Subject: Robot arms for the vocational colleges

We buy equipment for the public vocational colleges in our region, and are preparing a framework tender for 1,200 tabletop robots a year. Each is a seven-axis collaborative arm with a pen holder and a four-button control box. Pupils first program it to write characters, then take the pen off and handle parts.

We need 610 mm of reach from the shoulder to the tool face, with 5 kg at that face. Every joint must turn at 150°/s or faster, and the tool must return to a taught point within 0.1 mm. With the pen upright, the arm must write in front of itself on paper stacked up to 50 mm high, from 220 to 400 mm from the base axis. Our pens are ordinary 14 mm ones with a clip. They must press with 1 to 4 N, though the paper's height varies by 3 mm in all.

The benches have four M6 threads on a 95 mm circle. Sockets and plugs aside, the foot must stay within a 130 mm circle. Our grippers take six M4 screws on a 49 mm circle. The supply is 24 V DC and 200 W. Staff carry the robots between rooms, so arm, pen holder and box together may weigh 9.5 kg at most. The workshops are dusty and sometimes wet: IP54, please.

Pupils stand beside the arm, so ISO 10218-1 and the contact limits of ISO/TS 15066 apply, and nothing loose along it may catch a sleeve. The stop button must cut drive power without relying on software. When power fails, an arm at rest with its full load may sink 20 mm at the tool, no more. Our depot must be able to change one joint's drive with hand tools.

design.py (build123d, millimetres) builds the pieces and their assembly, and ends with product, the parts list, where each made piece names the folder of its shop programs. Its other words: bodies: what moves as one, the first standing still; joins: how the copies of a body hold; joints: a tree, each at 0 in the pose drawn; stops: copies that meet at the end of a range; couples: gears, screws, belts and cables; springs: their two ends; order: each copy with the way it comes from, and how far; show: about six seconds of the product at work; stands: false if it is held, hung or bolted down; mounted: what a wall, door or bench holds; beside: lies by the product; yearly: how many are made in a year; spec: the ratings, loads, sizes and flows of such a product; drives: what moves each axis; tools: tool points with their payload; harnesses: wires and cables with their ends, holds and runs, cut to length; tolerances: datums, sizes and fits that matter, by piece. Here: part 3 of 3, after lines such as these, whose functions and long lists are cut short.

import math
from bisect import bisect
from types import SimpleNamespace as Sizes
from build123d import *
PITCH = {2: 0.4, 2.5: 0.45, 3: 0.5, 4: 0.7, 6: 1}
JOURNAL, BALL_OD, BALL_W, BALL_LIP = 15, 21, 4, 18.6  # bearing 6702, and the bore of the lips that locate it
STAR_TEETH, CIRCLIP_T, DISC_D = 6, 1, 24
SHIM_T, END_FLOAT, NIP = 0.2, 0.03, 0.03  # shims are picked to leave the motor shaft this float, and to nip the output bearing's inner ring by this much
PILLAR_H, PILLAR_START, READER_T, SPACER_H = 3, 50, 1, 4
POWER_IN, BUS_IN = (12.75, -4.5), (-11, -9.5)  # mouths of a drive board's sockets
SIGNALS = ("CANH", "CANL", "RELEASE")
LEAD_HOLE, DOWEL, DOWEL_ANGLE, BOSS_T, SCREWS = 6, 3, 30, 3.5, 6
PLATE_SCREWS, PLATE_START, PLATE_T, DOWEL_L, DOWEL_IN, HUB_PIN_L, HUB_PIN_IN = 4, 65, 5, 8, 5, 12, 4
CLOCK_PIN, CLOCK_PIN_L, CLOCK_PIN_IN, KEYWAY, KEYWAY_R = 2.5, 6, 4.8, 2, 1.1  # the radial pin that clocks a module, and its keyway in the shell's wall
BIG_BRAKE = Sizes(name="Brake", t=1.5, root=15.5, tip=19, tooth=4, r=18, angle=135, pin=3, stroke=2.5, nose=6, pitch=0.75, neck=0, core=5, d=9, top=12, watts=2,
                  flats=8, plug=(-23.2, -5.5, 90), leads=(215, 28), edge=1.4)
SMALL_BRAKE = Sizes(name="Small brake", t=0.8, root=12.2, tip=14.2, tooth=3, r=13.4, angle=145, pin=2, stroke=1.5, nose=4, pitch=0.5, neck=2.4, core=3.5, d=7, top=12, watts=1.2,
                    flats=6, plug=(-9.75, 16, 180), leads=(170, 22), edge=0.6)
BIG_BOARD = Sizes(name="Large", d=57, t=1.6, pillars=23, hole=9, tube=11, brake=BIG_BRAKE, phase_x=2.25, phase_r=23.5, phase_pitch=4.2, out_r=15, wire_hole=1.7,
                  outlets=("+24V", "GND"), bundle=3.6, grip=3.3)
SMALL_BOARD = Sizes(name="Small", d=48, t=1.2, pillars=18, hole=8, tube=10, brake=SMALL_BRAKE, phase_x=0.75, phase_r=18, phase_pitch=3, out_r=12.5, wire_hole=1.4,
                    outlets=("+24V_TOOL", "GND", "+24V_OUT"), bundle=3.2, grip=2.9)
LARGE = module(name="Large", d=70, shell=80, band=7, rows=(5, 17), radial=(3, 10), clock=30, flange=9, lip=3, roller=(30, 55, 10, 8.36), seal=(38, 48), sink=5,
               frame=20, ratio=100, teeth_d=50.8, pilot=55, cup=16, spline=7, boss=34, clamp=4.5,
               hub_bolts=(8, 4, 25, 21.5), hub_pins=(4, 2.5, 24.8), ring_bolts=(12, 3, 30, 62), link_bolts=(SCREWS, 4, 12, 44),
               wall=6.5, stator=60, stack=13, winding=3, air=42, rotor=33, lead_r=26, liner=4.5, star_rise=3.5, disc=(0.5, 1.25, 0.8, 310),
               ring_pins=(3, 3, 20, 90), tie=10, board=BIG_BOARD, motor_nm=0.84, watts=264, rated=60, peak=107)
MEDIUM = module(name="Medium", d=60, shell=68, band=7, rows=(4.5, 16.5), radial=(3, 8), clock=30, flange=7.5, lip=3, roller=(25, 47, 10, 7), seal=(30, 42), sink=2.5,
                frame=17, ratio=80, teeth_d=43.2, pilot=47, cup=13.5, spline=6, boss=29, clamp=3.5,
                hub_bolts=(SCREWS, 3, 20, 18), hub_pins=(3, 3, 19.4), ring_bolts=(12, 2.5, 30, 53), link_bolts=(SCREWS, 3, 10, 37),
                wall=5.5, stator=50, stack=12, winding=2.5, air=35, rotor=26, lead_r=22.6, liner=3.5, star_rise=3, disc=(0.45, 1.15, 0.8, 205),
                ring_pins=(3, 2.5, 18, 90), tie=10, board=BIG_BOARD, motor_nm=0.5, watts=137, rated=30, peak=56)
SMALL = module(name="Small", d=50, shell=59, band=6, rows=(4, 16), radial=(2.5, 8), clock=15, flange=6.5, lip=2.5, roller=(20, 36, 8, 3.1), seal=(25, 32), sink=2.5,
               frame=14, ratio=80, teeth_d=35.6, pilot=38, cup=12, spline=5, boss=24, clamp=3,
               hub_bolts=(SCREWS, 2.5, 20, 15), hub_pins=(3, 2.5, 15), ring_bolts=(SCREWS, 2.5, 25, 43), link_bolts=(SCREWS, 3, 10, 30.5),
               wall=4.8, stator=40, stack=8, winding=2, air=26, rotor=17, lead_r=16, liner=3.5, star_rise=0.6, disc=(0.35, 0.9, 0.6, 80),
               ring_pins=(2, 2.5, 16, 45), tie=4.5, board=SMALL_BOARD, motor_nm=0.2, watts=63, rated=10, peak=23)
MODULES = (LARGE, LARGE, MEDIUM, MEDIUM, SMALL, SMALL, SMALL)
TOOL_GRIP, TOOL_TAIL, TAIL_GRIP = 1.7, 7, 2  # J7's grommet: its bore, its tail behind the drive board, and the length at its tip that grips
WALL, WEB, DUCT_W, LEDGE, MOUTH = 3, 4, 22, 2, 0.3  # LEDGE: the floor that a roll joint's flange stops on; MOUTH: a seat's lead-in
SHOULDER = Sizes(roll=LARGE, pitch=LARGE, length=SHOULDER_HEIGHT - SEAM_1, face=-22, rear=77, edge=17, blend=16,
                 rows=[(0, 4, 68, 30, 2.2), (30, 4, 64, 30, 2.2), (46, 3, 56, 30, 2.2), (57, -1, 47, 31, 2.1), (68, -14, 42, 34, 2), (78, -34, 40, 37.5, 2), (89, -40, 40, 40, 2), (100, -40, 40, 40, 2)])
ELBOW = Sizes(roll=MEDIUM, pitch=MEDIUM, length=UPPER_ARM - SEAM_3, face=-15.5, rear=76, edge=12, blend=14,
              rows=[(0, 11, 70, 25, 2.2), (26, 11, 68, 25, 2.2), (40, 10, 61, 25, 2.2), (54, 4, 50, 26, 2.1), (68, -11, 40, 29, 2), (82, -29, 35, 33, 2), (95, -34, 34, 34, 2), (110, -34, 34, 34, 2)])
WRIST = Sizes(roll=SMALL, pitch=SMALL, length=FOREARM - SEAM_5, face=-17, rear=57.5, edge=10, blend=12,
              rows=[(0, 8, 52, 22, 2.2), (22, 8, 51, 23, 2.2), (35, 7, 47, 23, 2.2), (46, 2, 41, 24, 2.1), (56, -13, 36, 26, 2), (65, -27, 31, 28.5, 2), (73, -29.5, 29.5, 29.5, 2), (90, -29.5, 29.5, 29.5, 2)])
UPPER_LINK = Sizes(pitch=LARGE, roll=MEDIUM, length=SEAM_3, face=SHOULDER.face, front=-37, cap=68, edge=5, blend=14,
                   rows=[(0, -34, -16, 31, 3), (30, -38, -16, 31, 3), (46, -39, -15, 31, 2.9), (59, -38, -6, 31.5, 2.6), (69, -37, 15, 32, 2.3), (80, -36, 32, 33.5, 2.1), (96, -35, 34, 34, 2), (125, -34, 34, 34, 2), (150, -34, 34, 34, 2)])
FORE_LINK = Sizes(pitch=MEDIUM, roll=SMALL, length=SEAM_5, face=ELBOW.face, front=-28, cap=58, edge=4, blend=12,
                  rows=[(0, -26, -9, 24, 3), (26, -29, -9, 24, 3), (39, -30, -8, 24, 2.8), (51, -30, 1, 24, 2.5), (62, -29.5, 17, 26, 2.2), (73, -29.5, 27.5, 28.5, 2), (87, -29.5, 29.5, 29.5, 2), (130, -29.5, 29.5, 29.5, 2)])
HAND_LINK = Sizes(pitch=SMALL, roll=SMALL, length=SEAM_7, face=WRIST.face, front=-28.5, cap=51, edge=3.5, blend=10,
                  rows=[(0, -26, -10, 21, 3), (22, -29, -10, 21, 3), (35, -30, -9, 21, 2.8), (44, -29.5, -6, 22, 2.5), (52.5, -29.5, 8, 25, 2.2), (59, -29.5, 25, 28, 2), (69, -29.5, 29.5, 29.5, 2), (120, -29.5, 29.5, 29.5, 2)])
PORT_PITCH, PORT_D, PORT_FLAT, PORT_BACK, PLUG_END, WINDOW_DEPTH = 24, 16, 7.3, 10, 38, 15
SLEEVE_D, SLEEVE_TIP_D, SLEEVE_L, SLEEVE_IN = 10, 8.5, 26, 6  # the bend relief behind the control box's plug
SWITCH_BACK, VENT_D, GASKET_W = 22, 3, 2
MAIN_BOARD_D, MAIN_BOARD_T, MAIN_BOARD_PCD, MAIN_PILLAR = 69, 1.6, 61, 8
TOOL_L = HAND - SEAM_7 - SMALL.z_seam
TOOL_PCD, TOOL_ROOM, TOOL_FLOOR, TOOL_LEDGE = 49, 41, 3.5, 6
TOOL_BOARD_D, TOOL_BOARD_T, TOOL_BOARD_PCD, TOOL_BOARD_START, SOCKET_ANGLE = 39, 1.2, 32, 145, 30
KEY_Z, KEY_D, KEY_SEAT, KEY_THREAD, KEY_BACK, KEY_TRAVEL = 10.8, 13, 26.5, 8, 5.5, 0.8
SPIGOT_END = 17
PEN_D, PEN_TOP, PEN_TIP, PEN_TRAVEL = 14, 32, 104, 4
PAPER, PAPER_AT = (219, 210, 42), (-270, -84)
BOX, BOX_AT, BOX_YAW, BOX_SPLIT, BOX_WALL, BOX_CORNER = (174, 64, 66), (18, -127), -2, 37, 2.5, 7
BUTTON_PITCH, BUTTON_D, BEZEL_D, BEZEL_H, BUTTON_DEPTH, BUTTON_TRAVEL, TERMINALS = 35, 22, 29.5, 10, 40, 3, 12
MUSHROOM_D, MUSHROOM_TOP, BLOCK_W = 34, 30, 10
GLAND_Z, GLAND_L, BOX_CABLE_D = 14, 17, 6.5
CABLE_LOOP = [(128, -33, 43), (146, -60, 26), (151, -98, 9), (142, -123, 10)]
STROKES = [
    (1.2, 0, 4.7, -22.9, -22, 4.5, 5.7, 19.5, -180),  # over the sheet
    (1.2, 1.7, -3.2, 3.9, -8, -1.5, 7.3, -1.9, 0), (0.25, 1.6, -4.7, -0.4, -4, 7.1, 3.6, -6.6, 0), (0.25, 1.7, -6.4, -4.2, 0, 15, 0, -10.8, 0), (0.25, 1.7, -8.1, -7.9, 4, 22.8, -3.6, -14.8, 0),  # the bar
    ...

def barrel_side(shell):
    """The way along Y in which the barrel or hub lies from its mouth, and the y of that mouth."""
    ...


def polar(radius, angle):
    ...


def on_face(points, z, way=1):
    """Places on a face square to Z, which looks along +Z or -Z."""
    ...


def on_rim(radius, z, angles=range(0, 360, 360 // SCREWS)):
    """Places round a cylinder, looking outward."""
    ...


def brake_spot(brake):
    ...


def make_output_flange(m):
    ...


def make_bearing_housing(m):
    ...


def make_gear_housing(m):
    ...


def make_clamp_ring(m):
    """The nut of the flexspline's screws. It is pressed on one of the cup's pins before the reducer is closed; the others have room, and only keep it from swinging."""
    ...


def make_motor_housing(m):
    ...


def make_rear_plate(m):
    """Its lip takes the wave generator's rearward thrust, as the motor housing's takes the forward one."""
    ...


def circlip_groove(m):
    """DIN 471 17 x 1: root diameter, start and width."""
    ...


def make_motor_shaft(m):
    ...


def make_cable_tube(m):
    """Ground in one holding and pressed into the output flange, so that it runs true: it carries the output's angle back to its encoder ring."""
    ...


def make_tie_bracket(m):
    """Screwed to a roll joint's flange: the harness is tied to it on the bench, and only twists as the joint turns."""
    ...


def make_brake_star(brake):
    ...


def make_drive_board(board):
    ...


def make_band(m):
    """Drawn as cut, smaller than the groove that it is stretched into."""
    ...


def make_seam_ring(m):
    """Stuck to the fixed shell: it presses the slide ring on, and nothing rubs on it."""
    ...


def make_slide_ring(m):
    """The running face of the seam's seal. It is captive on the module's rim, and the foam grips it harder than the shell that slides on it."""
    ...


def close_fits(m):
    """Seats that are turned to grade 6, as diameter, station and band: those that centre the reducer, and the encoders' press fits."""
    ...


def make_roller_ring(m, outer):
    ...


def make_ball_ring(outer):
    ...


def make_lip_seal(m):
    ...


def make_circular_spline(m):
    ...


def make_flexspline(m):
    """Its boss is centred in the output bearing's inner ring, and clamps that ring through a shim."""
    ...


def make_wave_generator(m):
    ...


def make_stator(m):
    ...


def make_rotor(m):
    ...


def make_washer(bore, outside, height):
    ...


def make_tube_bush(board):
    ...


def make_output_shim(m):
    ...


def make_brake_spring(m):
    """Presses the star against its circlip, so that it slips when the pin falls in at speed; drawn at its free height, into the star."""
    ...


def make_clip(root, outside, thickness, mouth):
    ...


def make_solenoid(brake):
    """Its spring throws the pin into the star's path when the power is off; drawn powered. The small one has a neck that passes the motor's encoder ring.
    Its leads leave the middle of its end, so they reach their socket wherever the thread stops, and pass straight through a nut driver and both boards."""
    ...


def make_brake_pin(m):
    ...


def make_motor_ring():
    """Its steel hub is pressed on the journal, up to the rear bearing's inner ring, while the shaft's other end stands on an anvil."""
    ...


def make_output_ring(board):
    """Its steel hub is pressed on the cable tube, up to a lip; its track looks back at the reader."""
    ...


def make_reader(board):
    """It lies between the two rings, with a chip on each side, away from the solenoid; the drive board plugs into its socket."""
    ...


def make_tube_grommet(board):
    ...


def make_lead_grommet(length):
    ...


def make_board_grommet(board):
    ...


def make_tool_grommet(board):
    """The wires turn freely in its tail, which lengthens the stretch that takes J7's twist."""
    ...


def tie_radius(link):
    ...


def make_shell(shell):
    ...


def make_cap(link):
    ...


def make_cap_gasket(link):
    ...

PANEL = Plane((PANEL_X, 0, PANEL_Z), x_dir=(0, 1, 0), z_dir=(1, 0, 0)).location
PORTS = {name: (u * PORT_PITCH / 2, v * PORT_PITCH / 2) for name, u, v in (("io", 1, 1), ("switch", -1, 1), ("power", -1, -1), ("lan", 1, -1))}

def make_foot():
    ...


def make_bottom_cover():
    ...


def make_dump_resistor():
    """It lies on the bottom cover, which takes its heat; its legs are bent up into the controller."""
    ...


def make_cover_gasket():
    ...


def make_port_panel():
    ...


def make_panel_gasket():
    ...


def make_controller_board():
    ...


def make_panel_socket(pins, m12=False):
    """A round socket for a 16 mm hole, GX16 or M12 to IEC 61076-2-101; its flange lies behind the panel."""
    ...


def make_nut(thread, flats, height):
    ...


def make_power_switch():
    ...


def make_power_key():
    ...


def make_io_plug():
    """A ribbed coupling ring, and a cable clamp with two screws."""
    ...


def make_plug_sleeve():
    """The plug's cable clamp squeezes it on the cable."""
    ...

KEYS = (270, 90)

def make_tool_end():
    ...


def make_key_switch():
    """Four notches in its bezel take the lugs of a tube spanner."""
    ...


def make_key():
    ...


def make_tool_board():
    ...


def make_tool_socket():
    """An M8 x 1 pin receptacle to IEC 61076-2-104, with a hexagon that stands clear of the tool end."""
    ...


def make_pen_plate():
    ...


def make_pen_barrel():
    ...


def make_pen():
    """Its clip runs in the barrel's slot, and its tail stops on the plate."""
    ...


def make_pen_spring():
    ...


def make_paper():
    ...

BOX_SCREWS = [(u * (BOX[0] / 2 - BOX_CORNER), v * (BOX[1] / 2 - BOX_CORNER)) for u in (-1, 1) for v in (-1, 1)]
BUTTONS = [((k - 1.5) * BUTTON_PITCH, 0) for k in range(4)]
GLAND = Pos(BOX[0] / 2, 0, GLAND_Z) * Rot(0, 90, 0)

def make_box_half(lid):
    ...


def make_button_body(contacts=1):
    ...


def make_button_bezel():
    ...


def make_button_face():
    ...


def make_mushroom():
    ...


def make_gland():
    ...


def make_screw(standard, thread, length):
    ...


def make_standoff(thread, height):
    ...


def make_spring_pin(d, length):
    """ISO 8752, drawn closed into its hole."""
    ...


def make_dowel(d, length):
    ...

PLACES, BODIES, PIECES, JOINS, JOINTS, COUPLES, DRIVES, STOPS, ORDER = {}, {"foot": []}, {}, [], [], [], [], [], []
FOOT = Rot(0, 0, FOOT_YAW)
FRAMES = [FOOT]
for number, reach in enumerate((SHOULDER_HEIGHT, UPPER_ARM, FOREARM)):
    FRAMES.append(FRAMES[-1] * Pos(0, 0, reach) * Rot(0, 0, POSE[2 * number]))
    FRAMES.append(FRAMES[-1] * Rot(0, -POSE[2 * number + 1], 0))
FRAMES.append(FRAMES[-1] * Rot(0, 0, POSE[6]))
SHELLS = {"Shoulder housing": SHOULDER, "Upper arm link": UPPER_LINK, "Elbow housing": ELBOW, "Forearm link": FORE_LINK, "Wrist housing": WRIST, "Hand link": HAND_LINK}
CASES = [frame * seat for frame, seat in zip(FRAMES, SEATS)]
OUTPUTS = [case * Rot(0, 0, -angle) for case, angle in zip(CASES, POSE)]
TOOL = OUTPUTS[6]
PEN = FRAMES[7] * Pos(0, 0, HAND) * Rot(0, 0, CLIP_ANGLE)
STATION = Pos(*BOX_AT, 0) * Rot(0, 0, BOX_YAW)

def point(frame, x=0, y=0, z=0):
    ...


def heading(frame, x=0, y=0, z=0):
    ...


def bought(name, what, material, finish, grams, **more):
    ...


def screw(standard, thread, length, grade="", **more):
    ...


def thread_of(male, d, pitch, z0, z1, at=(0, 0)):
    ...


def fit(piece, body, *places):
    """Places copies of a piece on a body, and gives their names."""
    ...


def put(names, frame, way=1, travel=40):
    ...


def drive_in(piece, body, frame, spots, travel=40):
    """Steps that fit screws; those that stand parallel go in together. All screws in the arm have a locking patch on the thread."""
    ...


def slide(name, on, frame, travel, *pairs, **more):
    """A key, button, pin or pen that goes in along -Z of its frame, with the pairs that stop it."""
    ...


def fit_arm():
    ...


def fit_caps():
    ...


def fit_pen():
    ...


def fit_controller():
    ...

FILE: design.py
def fit_station():
    tray = fit(bought("Box base", "four-way push button enclosure, base", "ABS", "black plastic", 85, threads=[thread_of(False, 4, PITCH[4], BOX_SPLIT, BOX_SPLIT - 12, p) for p in BOX_SCREWS]), "foot", STATION)
    steps = [{"put": fit(bought("Box lid", "four-way push button enclosure, lid", "ABS", "#cfd2c8 plastic", 70), "foot", STATION)}]
    for spot, name, colour in zip(BUTTONS, ("Stop", "Amber", "Green", "Red"), ("#c8102e", "#b98a45", "#2f7d45", "#9a4438")):
        place, body, kind = STATION * Pos(*spot, BOX[2]), f"{name.lower()} button", "Stop" if name == "Stop" else "Button"
        what = "emergency stop button 22 mm, 34 mm head, twist release, 2 NC" if name == "Stop" else "short-body station button for a 22 mm hole, spring return, 1 NO"
        block = fit(bought(f"{kind} body", what, "PA6", "black plastic", 24, threads=[thread_of(True, BUTTON_D, 1.5, 0, -18)]), "foot", place)
        bezel = fit(bought(f"{kind} bezel", what, "aluminium", "chrome", 4), "foot", place)
        head = fit(bought(f"{name} button head", what, "PC", f"{colour} plastic", 4), body, place)
        ring = bought("Button nut", "fixing ring nut M22 x 1.5", "PA6", "black plastic", 1.5, threads=[thread_of(False, BUTTON_D, 1.5, 0, 5)])
        steps += [put(block + bezel + head, STATION, 1, 50), put(fit(ring, "foot", place * Pos(0, 0, -BOX_WALL - 5)), STATION, -1, 50)]
        slide(body, "foot", place, BUTTON_TRAVEL, head + block, holds_by=block + head)  # by the return spring or the stop's latch inside it
    wall = STATION * GLAND
    gland = fit(bought("Cable gland", "cable gland M12 x 1.5, cable 3.5 to 7 mm, nylon", "PA6", "black plastic", 4, threads=[thread_of(True, 12, 1.5, 0, -8)]), "foot", wall)
    nut = fit(bought("Gland nut", "gland locknut M12 x 1.5", "PA6", "black plastic", 1, threads=[thread_of(False, 12, 1.5, 0, 4)]), "foot", wall * Pos(0, 0, -BOX_WALL - 4))
    port, what = FOOT * PANEL * Pos(PORTS["io"]), "GX aviation plug GX16-7 with bend relief, 7 contacts, 7 mm cable, 5 A"
    plug = fit(bought("IO plug", what, "zinc", "chrome", 18, threads=[thread_of(False, PORT_D, 1, 4.5, 11.5)]), "foot", port)
    sleeve = fit(bought("Plug sleeve", what, "rubber", "black rubber", 1.4), "foot", port * Pos(0, 0, PLUG_END))
    ORDER.extend([put(tray, STATION), put(gland, wall), put(nut, wall, -1, 12), put(plug + sleeve, port), {"group": "lid", "steps": steps}, put(["@lid"], STATION),
                  *drive_in(screw("ISO7045", 4, 30), "foot", STATION, on_face(BOX_SCREWS, BOX[2] - 7))])


ARM = fit_arm()
fit_caps()
fit_controller()
fit_pen()
fit_station()
ORDER.append(put(fit(bought("Paper", "stack of writing paper", "paper", "#e6e7f0 paper", 1400, prop=True), "foot", Pos(*PAPER_AT, 0)), Rot(90, 0, 0), 1, 230))


# ================================================================ Wiring
# VIN 24 V, 12 A time-lag fuse: Power socket > "Supply lead" > controller. The arm takes 200 W (8 A) without end, and is limited to 24 A for a second.
# ON 24 V, 1 A fuse: controller > "Switch lead" > Power switch > the controller's 3.3 V, 2 A converter, and "Box cable" > the four buttons.
# +24V, 8 A: relay K1 > ideal diode > solid-state switch > "Foot harness" > drive 1 > "J1 harness" through the hollow shaft > drive 2, and so on to the tool board. CAN runs beside it.
# The 12 A fuse guards the whole line up to drive 5: AWG16 in the foot, then two AWG20 a pole (14 A). Drives 5 and 6 have an 8 A time-lag fuse for two AWG22 a pole (10.6 A),
# behind which J6, J7 and the tool take 5.9 A at their ratings and 12.7 A for a second; drive 7 has 1 A for two AWG32 a pole. A pole's two wires are twisted and tinned as one for a pad or solder cup.
# RELEASE 24 V, 0.5 A, 1 A fuse: relay K1, ahead of the ideal diode > a solid-state switch of its own > the wire beside CAN. It alone feeds the brake coils and wakes the gate drivers; no motor can feed it.
# The stop button has two NC contacts: one feeds K1's coil, the other grounds the gate drives of both solid-state switches. Either cuts +24V and RELEASE without firmware: all bridges shut off, and all seven brake pins fall in.
# Before each start the controller charges the bus through a resistor, and reads back both contacts, the switches and RELEASE. Amber, green and red go to inputs DI1 to DI3.
# Braking energy: a tenth above the supply (26.4 V) a chopper on the controller puts the Braking resistor across +24V, where it takes 150 W; it works with the stop pressed too.
# Each drive board: three-phase bridge > "Jn motor leads", which are threaded through it long, soldered from above and trimmed; RELEASE, 0.25 A fuse and low-side switch > "Jn brake leads";
# 3.3 V converter > both encoders, through the reader's socket. A drive stores its count of turns as the bus falls, and its brake keeps that count true. There is no fan.
# TOOL_24V, 0.75 A fuse: tool board > "Tool lead" > Tool socket, with RS485 and two inputs; 3.3 V > both "key leads".
# Ethernet: controller > "Ethernet lead" > its socket, D-coded to IEC 61076-2-101: 1 TX+, 2 RX+, 3 TX-, 4 RX-.
# In a shaft the wires lie loose and side by side; only the CAN pair has a twist of its own. At the ends of travel the stretch along the axis takes, in degrees a metre,
# 1990, 1710, 2160 and 2030 in J1 to J4 (AWG20 bears 2550), 2830 and 2270 in J5 and J6 (AWG22: 2990), and 5140 in J7 (AWG32: 5370).
HARNESSES = []
FEEDS = ((1, 16, 8), *[(2, 20, 8)] * 4, (2, 22, 5.9), (2, 22, 3.3), (2, 32, 0.6))  # wires a pole, their gauge, and the amps into each drive and the tool board
OUTLETS = (*["+24V"] * 4, "+24V_OUT", "+24V_OUT", "+24V_TOOL")  # the pad of each drive that feeds the next
TOOL_IN = ("CANH", "CANL", None, "GND", "GND", "+24V", "+24V")  # the empty way tells this plug from the tool lead's
LAN_PINS = {"TXP": 1, "RXP": 2, "TXN": 3, "RXN": 4}
PHASES = {"Large": (16, 10.6), "Medium": (20, 5.6), "Small": (24, 2.6)}
PHASE_L = {"Large": 19, "Medium": 19, "Small": 14.5}
JOINT_RUNS = ((29, 93, 125), (29, 110, 150), (29, 86, 135), (29, 98, 130), (25, 66, 115), (25, 80, 125), (27, 73, 60))  # free lengths: over the board, through the shaft, service loop


def harness(name, after, ends, runs, wires, **more):
    HARNESSES.append({"name": name, "after": after, "ends": ends, "runs": runs, "wires": wires, **more})


def terminal(on, by, frame, at, out, row=(1, 0, 0), **more):
    return {"on": on, "by": by, "at": point(frame, *at), "out": heading(frame, *out), "row": heading(frame, *row), **more}


def bus_wires(j, start, finish):
    """Power, CAN and RELEASE into drive j, in fine-stranded PTFE wire that bears twisting; start and finish list the pins as (net, pin)."""
    (count, gauge, amps), wires = FEEDS[j], []
    thin, plus = max(gauge, 28), OUTLETS[j - 1] if j else "+24V"
    for net, many, size, colour, load in (("CANH", 1, thin, "yellow", 0.05), ("CANL", 1, thin, "blue", 0.05), ("RELEASE", j < len(MODULES), thin, "orange", 0.5),
                                          ("GND", count, gauge, "black", amps), ("+24V", count, gauge, "red", amps)):
        source = plus if net == "+24V" else net
        first, second = dict(start)[source], [pin for name, pin in finish if name == net]
        wires += [[net if source == net else f"{source}>{net}", first, second[k % len(second)], f"AWG{size} PTFE flex {colour}", load / many] for k in range(many)]
    return wires


def pins_of(end, nets):
    return [(net, f"{end}.{k}") for k, net in enumerate(nets, 1)]


DRIVE_IN = pins_of("can", SIGNALS) + pins_of("power", ("GND", "+24V"))


def outlet_pins(j):
    return pins_of("out", SIGNALS + MODULES[j].board.outlets)


def drive_inlet(j, **more):
    return {"power": {"board": ARM[j].drive, "ref": "J1", "out": heading(CASES[j], y=-1), **more}, "can": {"board": ARM[j].drive, "ref": "J2", **more}}


def wire_module(j):
    m, case, parts = MODULES[j], CASES[j], ARM[j]
    (gauge, amps), root = PHASES[m.name], (m.board.phase_x, min(m.lead_r, m.stator / 2 - 3), m.z_stack_end + m.winding)
    leads = {phase: point(case * Pos(root), *polar(1.25, angle)) for phase, angle in zip("UVW", (210, 90, 330))}
    harness(f"J{j + 1} motor leads", f"@J{j + 1} drive",
            {"motor": terminal(parts.stator, "lead", case, root, (0, 0, 1), pins=leads), "drive": {"board": parts.drive, "ref": "J4", "out": heading(case, z=-1)}},
            [{"via": ["motor", PHASE_L[m.name], "drive"], "cover": "sleeve"}],
            [[phase, f"motor.{phase}", f"drive.{k}", f"AWG{gauge} PTFE flex {colour}", amps] for k, phase, colour in zip((1, 2, 3), "UVW", ("yellow", "red", "black"))])
    brake = m.brake
    seat, amps = case * Pos(*brake_spot(brake), m.z_back + brake.top) * Rot(0, 0, brake.leads[0]), round(brake.watts / 24, 2)
    harness(f"J{j + 1} brake leads", f"@J{j + 1} drive",
            {"coil": terminal(parts.solenoid, "lead", seat, (0, 0, 0), (0, 0, 1), (0, 1, 0), pitch=1), "drive": {"board": parts.drive, "ref": "J6"}},
            [["coil", brake.leads[1], point(seat, brake.d / 2, 0, 2.5), "drive"]],
            [["+24V_BRAKE", "coil.1", "drive.1", "AWG30 silicone red", amps], ["COIL", "coil.2", "drive.2", "AWG30 silicone black", amps]])


def drive_outlet(j):
    """The pads that feed the next joint; the board's grommet and the tie beyond the flange, which hold their wires; and the runs between them."""
    m, case, out, (over, through, _) = MODULES[j], CASES[j], OUTPUTS[j], JOINT_RUNS[j]
    grip = m.z_top + TOOL_TAIL - TAIL_GRIP / 2 if out is TOOL else m.z_board + m.board.t / 2
    if j % 2:
        tie = {"at": point(out, 0, tie_radius(list(SHELLS.values())[j]), -WEB - m.board.bundle / 2), "along": heading(out, y=1), "after": ARM[j].anchor}
    else:
        tie = {"at": point(out, z=-m.tie), "along": heading(out, z=-1)}
    holds = {"eye": {"by": ARM[j].eye, "at": point(case, z=grip), "along": heading(case, z=-1)}, "tie": {"tie": ARM[j].anchor, **tie}}
    runs = [{"via": ["out", over, "eye"], "cover": "twisted"}, ["eye", through, point(case, z=m.z_motor), point(case, z=m.recess), "tie"]]
    return {"board": ARM[j].drive, "ref": "J3", "out": heading(case, z=1)}, holds, runs

def wire_joint(j):
    """From drive j through its hollow shaft and along the next shell to the next drive."""
    onward, frame, shell = CASES[j + 1], FRAMES[j + 1], list(SHELLS.values())[j]
    side, top, rim = barrel_side(shell)[0], MODULES[j + 1].z_top, MODULES[j + 1].board.d / 2
    (pads, holds, runs), loop = drive_outlet(j), JOINT_RUNS[j][2]
    neck = point(frame, 0, shell.face - WEB - 3, shell.pitch.shell / 2 + 8)
    bows = [[point(frame, -1.2 * x, shell.face + top - 18, -rim - 14), point(onward, x / 2, -rim, top + 3)] if side > 0 else
            [neck, point(onward, -x / 2, -17, top + 17), point(onward, -x / 3, -5, top + 12), point(onward, 1.2 * x, -5, top + 9), point(onward, x, -18, top + 9)] for x, _ in (POWER_IN, BUS_IN)]
    harness(f"J{j + 1} harness", f"@J{j + 1} drive", {"out": pads, **drive_inlet(j + 1, fitted_in_place=True)},
            [*runs, ["tie", loop, *bows[0], "power"], {"via": ["tie", loop, *bows[1], "can"], "cover": "twisted"}], bus_wires(j + 1, outlet_pins(j), DRIVE_IN), holds=holds)


def wire_tool_end():
    pads, holds, runs = drive_outlet(6)
    way = [point(TOOL, *polar(r, a), z) for r, a, z in ((6, 120, -7), (10, 65, -4.5), (15, 45, -4), (17, 75, -4), (17, 110, -5), (13, 140, -8))]
    harness("J7 harness", "@J7 drive", {"out": pads, "tool": {"board": "Tool board-1", "ref": "J1", "fitted_in_place": True}},
            [*runs, {"via": ["tie", JOINT_RUNS[6][2], *way, "tool"], "cover": "twisted"}], bus_wires(7, outlet_pins(6), pins_of("tool", TOOL_IN)), holds=holds)
    tool = (("TOOL_24V", "red", 0.5), ("GND", "black", 0.5), ("A", "yellow", 0.05), ("B", "white", 0.05), ("IO1", "green", 0.01), ("IO2", "blue", 0.01))
    keys = [((f"KEY{k}", "white", 0.01), ("GND", "black", 0.01), (f"LAMP{k}", "red", 0.01), ("GND", "black", 0.01)) for k in (1, 2)]
    for name, on, angle, ref, length, cores in (("Tool", "Tool socket-1", SOCKET_ANGLE, "J2", 16, tool), ("Blue key", "Key switch-1", KEYS[0], "J3", 7, keys[0]), ("Green key", "Key switch-2", KEYS[1], "J4", 7, keys[1])):
        back = TOOL * on_rim(KEY_SEAT - KEY_BACK, KEY_Z - TOOL_L, [angle])[0]
        harness(f"{name} lead", "Tool board-1", {"unit": terminal(on, "lead", back, (2, 0, 0), (0, 0, -1), (0, 1, 0), pitch=1), "board": {"board": "Tool board-1", "ref": ref, "fitted_in_place": ref == "J2"}},
                [["unit", length, "board"]], [[net, f"unit.{k}", f"board.{k}", f"AWG30 silicone {colour}", amps] for k, (net, colour, amps) in enumerate(cores, 1)])


def wire_foot():
    board = "Controller board-1"
    harness("Foot harness", "@J1", {"arm": {"board": board, "ref": "J2", "keyed": "gender: the supply's socket is male, the arm's female"}, "bus": {"board": board, "ref": "J3"}, **drive_inlet(0)},
            [["power", 21, "tie"], {"via": ["can", 33, "tie"], "cover": "twisted"}, ["tie", 80, "arm"], {"via": ["tie", 80, "bus"], "cover": "twisted"}],
            bus_wires(0, pins_of("bus", SIGNALS) + pins_of("arm", ("GND", "+24V")), DRIVE_IN), holds={"tie": {"at": point(FOOT, -8, -28, 50), "along": heading(FOOT, -1, 0, -1)}})
    for name, on, port, ref, back, length, gauge, cores in (
            ("Supply", "Power socket-1", "power", "J1", PORT_BACK, 70, 16, (("GND", "black", 8), ("VIN", "red", 8))),
            ("Switch", "Power switch-1", "switch", "J5", SWITCH_BACK, 80, 26, (("AUX", "red", 0.3), ("ON", "orange", 0.3), ("LAMP", "blue", 0.01), ("GND", "black", 0.01))),
            ("Button", "IO socket-1", "io", "J4", PORT_BACK, 90, 26, BOX_CORES),
            ("Ethernet", "Ethernet socket-1", "lan", "J6", PORT_BACK, 60, 28, (("TXP", "yellow", 0.02), ("TXN", "orange", 0.02), ("RXP", "white", 0.02), ("RXN", "blue", 0.02)))):
        harness(f"{name} lead", "@panel", {"port": terminal(on, "solder", FOOT * PANEL, (*PORTS[port], -back), (0, 0, -1), pitch=9 / len(cores)), "board": {"board": board, "ref": ref}},
                [{"via": ["port", length, "board"], **({"cover": "twisted"} if port == "lan" else {})}],
                [[net, f"port.{LAN_PINS.get(net, k)}", f"board.{k}", f"AWG{gauge} silicone {colour}", amps] for k, (net, colour, amps) in enumerate(cores, 1)])


BOX_CORES = (("ON", "brown", 0.05), ("STOP", "white", 0.03), ("DI1", "blue", 0.01), ("DI2", "black", 0.01), ("DI3", "grey", 0.01), ("STOP_B", "pink", 0.01), ("GND", "green", 0.01))


def wire_station():
    port, gland = FOOT * PANEL * Pos(PORTS["io"]), STATION * GLAND
    ends = {"plug": terminal("IO socket-1", "GX16 7", port, (0, 0, PLUG_END - SLEEVE_IN), (0, 0, 1), drawn="IO plug-1"), "strip": {"by": "strip", "at": point(gland, z=-10), "along": heading(gland, z=-1)}}
    holds = {"sleeve": {"by": "Plug sleeve-1", "at": point(port, z=PLUG_END + SLEEVE_L - 3), "along": heading(port, z=1)},
             "gland": {"by": "Cable gland-1", "at": point(gland, z=GLAND_L - 3), "along": heading(gland, z=-1)}}
    runs, wires, before = [["plug", SLEEVE_IN + SLEEVE_L - 3, "sleeve", 150, *[point(Pos(p)) for p in CABLE_LOOP], "gland", 24, "strip"]], [], "strip"
    for k, block in zip((3, 2, 1, 0), ("Button body-3", "Button body-2", "Button body-1", "Stop body-1")):
        place, (net, colour, amps) = STATION * Pos(*BUTTONS[k], BOX[2] - BUTTON_DEPTH), BOX_CORES[k + 1]
        ends[f"b{k}"] = terminal(block, "screw", place, (0, 0, 0), (0, 0, -1), (0, 1, 0), pitch=TERMINALS)
        if k:
            holds[f"y{k}"] = {"at": point(place, 11, 0, -14), "along": heading(place, x=-1)}
        runs += [[before, 14 if k == 3 else 40, f"y{k}"], [f"y{k}", 20, f"b{k}"]] if k else [[before, 60, "b0"]]
        wires += [["ON", "strip.1" if k == 3 else f"b{k + 1}.1", f"b{k}.1", "0.25 mm2 brown", 0.05], [net, f"strip.{k + 2}", f"b{k}.2", f"0.25 mm2 {colour}", amps]]
        before = f"y{k}"
    ends["b0"]["pins"] = {str(k): point(place, u * BLOCK_W / 2, v * TERMINALS / 2) for k, (u, v) in enumerate(((1, -1), (1, 1), (-1, -1), (-1, 1)), 1)}
    wires += [[net, f"strip.{k + 6}", f"b0.{k + 3}", f"0.25 mm2 {colour}", amps] for k, (net, colour, amps) in enumerate(BOX_CORES[5:])]
    harness("Box cable", "IO plug-1", ends, runs, wires, holds=holds,
            cables=[{"kind": "7x0.25 black control cable", "d": BOX_CABLE_D, "from": "plug", "to": "strip", "cores": [[net, str(k), str(k), colour, amps] for k, (net, colour, amps) in enumerate(BOX_CORES, 1)]}])


for number in range(len(MODULES)):
    wire_module(number)
for number in range(len(SHELLS)):
    wire_joint(number)
wire_tool_end()
wire_foot()
wire_station()


def copies(name, shape):
    return [place * shape for place in PLACES[name]]


if __name__ == "__main__":
    assembly = Compound(children=[
        *copies("Foot", make_foot()),  # Foot
        *copies("Large motor housing", make_motor_housing(LARGE)),  # Large motor housing
        *copies("Large stator", make_stator(LARGE)),  # Large stator
        *copies("Large motor shaft", make_motor_shaft(LARGE)),  # Large motor shaft
        *copies("Large rotor", make_rotor(LARGE)),  # Large rotor
        *copies("Large tube bush", make_tube_bush(BIG_BOARD)),  # Large tube bush
        *copies("Brake star", make_brake_star(BIG_BRAKE)),  # Brake star
        *copies("Brake circlip", make_clip(circlip_groove(LARGE)[0], 21, CIRCLIP_T, 2.5)),  # Brake circlip
        *copies("Large brake spring", make_brake_spring(LARGE)),  # Large brake spring
        *copies("Motor bearing inner ring", make_ball_ring(False)),  # Motor bearing inner ring
        *copies("Motor bearing outer ring", make_ball_ring(True)),  # Motor bearing outer ring
        *copies("Large rear plate", make_rear_plate(LARGE)),  # Large rear plate
        *copies("Motor bearing shim", make_washer(BALL_LIP, BALL_OD - 0.1, SHIM_T)),  # Motor bearing shim
        *copies("Cap screw M2x8", make_screw("ISO4762", 2, 8)),  # Cap screw M2x8
        *copies("Lead grommet 4.5", make_lead_grommet(4.5)),  # Lead grommet 4.5
        *copies("Brake solenoid", make_solenoid(BIG_BRAKE)),  # Brake solenoid
        *copies("Brake pin", make_brake_pin(LARGE)),  # Brake pin
        *copies("Large wave generator", make_wave_generator(LARGE)),  # Large wave generator
        *copies("Large flexspline", make_flexspline(LARGE)),  # Large flexspline
        *copies("Large bearing housing", make_bearing_housing(LARGE)),  # Large bearing housing
        *copies("Large lip seal", make_lip_seal(LARGE)),  # Large lip seal
        *copies("Large output bearing inner ring", make_roller_ring(LARGE, False)),  # Large output bearing inner ring
        *copies("Large output bearing outer ring", make_roller_ring(LARGE, True)),  # Large output bearing outer ring
        *copies("Large output flange", make_output_flange(LARGE)),  # Large output flange
        *copies("Large output shim", make_output_shim(LARGE)),  # Large output shim
        *copies("Dowel 2.5x12", make_dowel(2.5, HUB_PIN_L)),  # Dowel 2.5x12
        *copies("Dowel 2.5x6", make_dowel(CLOCK_PIN, CLOCK_PIN_L)),  # Dowel 2.5x6
        *copies("Large cable tube", make_cable_tube(LARGE)),  # Large cable tube
        *copies("Large tube grommet", make_tube_grommet(BIG_BOARD)),  # Large tube grommet
        *copies("Large circular spline", make_circular_spline(LARGE)),  # Large circular spline
        *copies("Large clamp ring", make_clamp_ring(LARGE)),  # Large clamp ring
        *copies("Large gear housing", make_gear_housing(LARGE)),  # Large gear housing
        *copies("Spring pin 3x20", make_spring_pin(*LARGE.ring_pins[1:3])),  # Spring pin 3x20
        *copies("Large tie bracket", make_tie_bracket(LARGE)),  # Large tie bracket
        *copies("Button head screw M4x8", make_screw("ISO7380", 4, 8)),  # Button head screw M4x8
        *copies("Cap screw M3x30", make_screw("ISO4762", 3, 30)),  # Cap screw M3x30
        *copies("Cap screw M4x25", make_screw("ISO4762", 4, 25)),  # Cap screw M4x25
        *copies("Motor encoder ring", make_motor_ring()),  # Motor encoder ring
        *copies("Large output encoder ring", make_output_ring(BIG_BOARD)),  # Large output encoder ring
        *copies("Large encoder reader", make_reader(BIG_BOARD)),  # Large encoder reader
        *copies("Large drive board", make_drive_board(BIG_BOARD)),  # Large drive board
        *copies("Large board grommet", make_board_grommet(BIG_BOARD)),  # Large board grommet
        *copies("Standoff M2x3", make_standoff(2, PILLAR_H)),  # Standoff M2x3
        *copies("Standoff M2x4", make_standoff(2, SPACER_H)),  # Standoff M2x4
        *copies("Countersunk screw M3x10", make_screw("ISO10642", 3, 10)),  # Countersunk screw M3x10
        *copies("Large band", make_band(LARGE)),  # Large band
        *copies("Large seam ring", make_seam_ring(LARGE)),  # Large seam ring
        *copies("Large slide ring", make_slide_ring(LARGE)),  # Large slide ring
        *copies("Shoulder housing", make_shell(SHOULDER)),  # Shoulder housing
        *copies("Dowel 3x8", make_dowel(DOWEL, DOWEL_L)),  # Dowel 3x8
        *copies("Upper arm link", make_shell(UPPER_LINK)),  # Upper arm link
        *copies("Cap screw M4x12", make_screw("ISO4762", 4, 12)),  # Cap screw M4x12
        *copies("Medium motor housing", make_motor_housing(MEDIUM)),  # Medium motor housing
        *copies("Medium stator", make_stator(MEDIUM)),  # Medium stator
        *copies("Medium motor shaft", make_motor_shaft(MEDIUM)),  # Medium motor shaft
        *copies("Medium rotor", make_rotor(MEDIUM)),  # Medium rotor
        *copies("Medium brake spring", make_brake_spring(MEDIUM)),  # Medium brake spring
        *copies("Medium rear plate", make_rear_plate(MEDIUM)),  # Medium rear plate
        *copies("Lead grommet 3.5", make_lead_grommet(3.5)),  # Lead grommet 3.5
        *copies("Medium wave generator", make_wave_generator(MEDIUM)),  # Medium wave generator
        *copies("Medium flexspline", make_flexspline(MEDIUM)),  # Medium flexspline
        *copies("Medium bearing housing", make_bearing_housing(MEDIUM)),  # Medium bearing housing
        *copies("Medium lip seal", make_lip_seal(MEDIUM)),  # Medium lip seal
        *copies("Medium output bearing inner ring", make_roller_ring(MEDIUM, False)),  # Medium output bearing inner ring
        *copies("Medium output bearing outer ring", make_roller_ring(MEDIUM, True)),  # Medium output bearing outer ring
        *copies("Medium output flange", make_output_flange(MEDIUM)),  # Medium output flange
        *copies("Medium output shim", make_output_shim(MEDIUM)),  # Medium output shim
        *copies("Medium cable tube", make_cable_tube(MEDIUM)),  # Medium cable tube
        *copies("Medium circular spline", make_circular_spline(MEDIUM)),  # Medium circular spline
        *copies("Medium clamp ring", make_clamp_ring(MEDIUM)),  # Medium clamp ring
        *copies("Dowel 3x12", make_dowel(3, HUB_PIN_L)),  # Dowel 3x12
        *copies("Medium gear housing", make_gear_housing(MEDIUM)),  # Medium gear housing
        *copies("Spring pin 2.5x18", make_spring_pin(*MEDIUM.ring_pins[1:3])),  # Spring pin 2.5x18
        *copies("Medium tie bracket", make_tie_bracket(MEDIUM)),  # Medium tie bracket
        *copies("Cap screw M2.5x30", make_screw("ISO4762", 2.5, 30)),  # Cap screw M2.5x30
        *copies("Cap screw M2.5x25", make_screw("ISO4762", 2.5, 25)),  # Cap screw M2.5x25
        *copies("Cap screw M3x20", make_screw("ISO4762", 3, 20)),  # Cap screw M3x20
        *copies("Countersunk screw M3x8", make_screw("ISO10642", 3, 8)),  # Countersunk screw M3x8
        *copies("Medium band", make_band(MEDIUM)),  # Medium band
        *copies("Medium seam ring", make_seam_ring(MEDIUM)),  # Medium seam ring
        *copies("Medium slide ring", make_slide_ring(MEDIUM)),  # Medium slide ring
        *copies("Elbow housing", make_shell(ELBOW)),  # Elbow housing
        *copies("Forearm link", make_shell(FORE_LINK)),  # Forearm link
        *copies("Cap screw M3x10", make_screw("ISO4762", 3, 10)),  # Cap screw M3x10
        *copies("Small motor housing", make_motor_housing(SMALL)),  # Small motor housing
        *copies("Small stator", make_stator(SMALL)),  # Small stator
        *copies("Small motor shaft", make_motor_shaft(SMALL)),  # Small motor shaft
        *copies("Small rotor", make_rotor(SMALL)),  # Small rotor
        *copies("Small brake spring", make_brake_spring(SMALL)),  # Small brake spring
        *copies("Small tube bush", make_tube_bush(SMALL_BOARD)),  # Small tube bush
        *copies("Small brake star", make_brake_star(SMALL_BRAKE)),  # Small brake star
        *copies("Small rear plate", make_rear_plate(SMALL)),  # Small rear plate
        *copies("Small brake solenoid", make_solenoid(SMALL_BRAKE)),  # Small brake solenoid
        *copies("Small brake pin", make_brake_pin(SMALL)),  # Small brake pin
        *copies("Small wave generator", make_wave_generator(SMALL)),  # Small wave generator
        *copies("Small flexspline", make_flexspline(SMALL)),  # Small flexspline
        *copies("Small bearing housing", make_bearing_housing(SMALL)),  # Small bearing housing
        *copies("Small lip seal", make_lip_seal(SMALL)),  # Small lip seal
        *copies("Small output bearing inner ring", make_roller_ring(SMALL, False)),  # Small output bearing inner ring
        *copies("Small output bearing outer ring", make_roller_ring(SMALL, True)),  # Small output bearing outer ring
        *copies("Small output flange", make_output_flange(SMALL)),  # Small output flange
        *copies("Small output shim", make_output_shim(SMALL)),  # Small output shim
        *copies("Small cable tube", make_cable_tube(SMALL)),  # Small cable tube
        *copies("Small tube grommet", make_tube_grommet(SMALL_BOARD)),  # Small tube grommet
        *copies("Small circular spline", make_circular_spline(SMALL)),  # Small circular spline
        *copies("Small clamp ring", make_clamp_ring(SMALL)),  # Small clamp ring
        *copies("Small gear housing", make_gear_housing(SMALL)),  # Small gear housing
        *copies("Spring pin 2.5x16", make_spring_pin(*SMALL.ring_pins[1:3])),  # Spring pin 2.5x16
        *copies("Small tie bracket", make_tie_bracket(SMALL)),  # Small tie bracket
        *copies("Cap screw M2.5x20", make_screw("ISO4762", 2.5, 20)),  # Cap screw M2.5x20
        *copies("Small output encoder ring", make_output_ring(SMALL_BOARD)),  # Small output encoder ring
        *copies("Small encoder reader", make_reader(SMALL_BOARD)),  # Small encoder reader
        *copies("Small drive board", make_drive_board(SMALL_BOARD)),  # Small drive board
        *copies("Small board grommet", make_board_grommet(SMALL_BOARD)),  # Small board grommet
        *copies("Countersunk screw M2.5x8", make_screw("ISO10642", 2.5, 8)),  # Countersunk screw M2.5x8
        *copies("Small band", make_band(SMALL)),  # Small band
        *copies("Small seam ring", make_seam_ring(SMALL)),  # Small seam ring
        *copies("Small slide ring", make_slide_ring(SMALL)),  # Small slide ring
        *copies("Wrist housing", make_shell(WRIST)),  # Wrist housing
        *copies("Hand link", make_shell(HAND_LINK)),  # Hand link
        *copies("Tool board grommet", make_tool_grommet(SMALL_BOARD)),  # Tool board grommet
        *copies("Tool end", make_tool_end()),  # Tool end
        *copies("Key switch", make_key_switch()),  # Key switch
        *copies("Blue key", make_key()),  # Blue key
        *copies("Green key", make_key()),  # Green key
        *copies("Tool socket", make_tool_socket()),  # Tool socket
        *copies("Tool board", make_tool_board()),  # Tool board
        *copies("Pan head screw M2x4", make_screw("ISO7045", 2, 4)),  # Pan head screw M2x4
        *copies("Large cap gasket", make_cap_gasket(UPPER_LINK)),  # Large cap gasket
        *copies("Large cap", make_cap(UPPER_LINK)),  # Large cap
        *copies("Pan head screw M2x6", make_screw("ISO7045", 2, 6)),  # Pan head screw M2x6
        *copies("Medium cap gasket", make_cap_gasket(FORE_LINK)),  # Medium cap gasket
        *copies("Medium cap", make_cap(FORE_LINK)),  # Medium cap
        *copies("Small cap gasket", make_cap_gasket(HAND_LINK)),  # Small cap gasket
        *copies("Small cap", make_cap(HAND_LINK)),  # Small cap
        *copies("Port panel", make_port_panel()),  # Port panel
        *copies("Sound vent", make_washer(0, 8, 0.3)),  # Sound vent
        *copies("IO socket", make_panel_socket(7)),  # IO socket
        *copies("Panel nut", make_nut(PORT_D, 18, 2)),  # Panel nut
        *copies("Power socket", make_panel_socket(2)),  # Power socket
        *copies("Ethernet socket", make_panel_socket(4, m12=True)),  # Ethernet socket
        *copies("Power switch", make_power_switch()),  # Power switch
        *copies("Power switch button", make_power_key()),  # Power switch button
        *copies("Panel gasket", make_panel_gasket()),  # Panel gasket
        *copies("Button head screw M3x6", make_screw("ISO7380", 3, 6)),  # Button head screw M3x6
        *copies("Bottom cover", make_bottom_cover()),  # Bottom cover
        *copies("Braking resistor", make_dump_resistor()),  # Braking resistor
        *copies("Button head screw M3x8", make_screw("ISO7380", 3, 8)),  # Button head screw M3x8
        *copies("Standoff M2.5x8", make_standoff(2.5, MAIN_PILLAR)),  # Standoff M2.5x8
        *copies("Controller board", make_controller_board()),  # Controller board
        *copies("Pan head screw M2.5x5", make_screw("ISO7045", 2.5, 5)),  # Pan head screw M2.5x5
        *copies("Cover gasket", make_cover_gasket()),  # Cover gasket
        *copies("Pen barrel", make_pen_barrel()),  # Pen barrel
        *copies("Pen plate", make_pen_plate()),  # Pen plate
        *copies("Pen", make_pen()),  # Pen
        *copies("Pen spring", make_pen_spring()),  # Pen spring
        *copies("Countersunk screw M2.5x12", make_screw("ISO10642", 2.5, 12)),  # Countersunk screw M2.5x12
        *copies("Countersunk screw M4x10", make_screw("ISO10642", 4, 10)),  # Countersunk screw M4x10
        *copies("Box base", make_box_half(False)),  # Box base
        *copies("Box lid", make_box_half(True)),  # Box lid
        *copies("Stop body", make_button_body(2)),  # Stop body
        *copies("Stop bezel", make_button_bezel()),  # Stop bezel
        *copies("Stop button head", make_mushroom()),  # Stop button head
        *copies("Button nut", make_nut(BUTTON_D, 26, 5)),  # Button nut
        *copies("Button body", make_button_body()),  # Button body
        *copies("Button bezel", make_button_bezel()),  # Button bezel
        *copies("Amber button head", make_button_face()),  # Amber button head
        *copies("Green button head", make_button_face()),  # Green button head
        *copies("Red button head", make_button_face()),  # Red button head
        *copies("Cable gland", make_gland()),  # Cable gland
        *copies("Gland nut", make_nut(12, 16, 4)),  # Gland nut
        *copies("IO plug", make_io_plug()),  # IO plug
        *copies("Plug sleeve", make_plug_sleeve()),  # Plug sleeve
        *copies("Pan head screw M4x30", make_screw("ISO7045", 4, 30)),  # Pan head screw M4x30
        *copies("Paper", make_paper()),  # Paper
    ])

product = {
    "name": "Seven-axis collaborative robot arm with pen holder and control box",
    "yearly": 1200,
    "pieces": PIECES,
    "bodies": BODIES,
    "joins": JOINS,
    "tolerances": close_fits(LARGE) | close_fits(MEDIUM) | close_fits(SMALL),
    "joints": JOINTS,
    "stops": STOPS,
    "couples": COUPLES,
    "drives": DRIVES,
    "springs": [{"copy": "Pen spring-1", "from": ["tool", point(PEN, z=SPIGOT_END)], "to": ["pen", point(PEN, z=PEN_TOP)]}],
    "tools": [{"on": "Tool end-1", "at": point(PEN), "payload_kg": 5}],
    "harnesses": HARNESSES,
    "order": ORDER,
    "show": [{"move": {"pen": lift, **{f"J{k + 1}": angle for k, angle in enumerate(angles)}}, "seconds": seconds} for seconds, lift, *angles in STROKES],
    "stands": False,
    "mounted": ["Foot-1"],
    "beside": ["Box base-1", "Paper-1"],
    "spec": {"grams": 8250, "volts": 24, "watts": 200, "ip": 54, "mates": [["Tool end-1", f"PCD {TOOL_PCD}"]]},
}
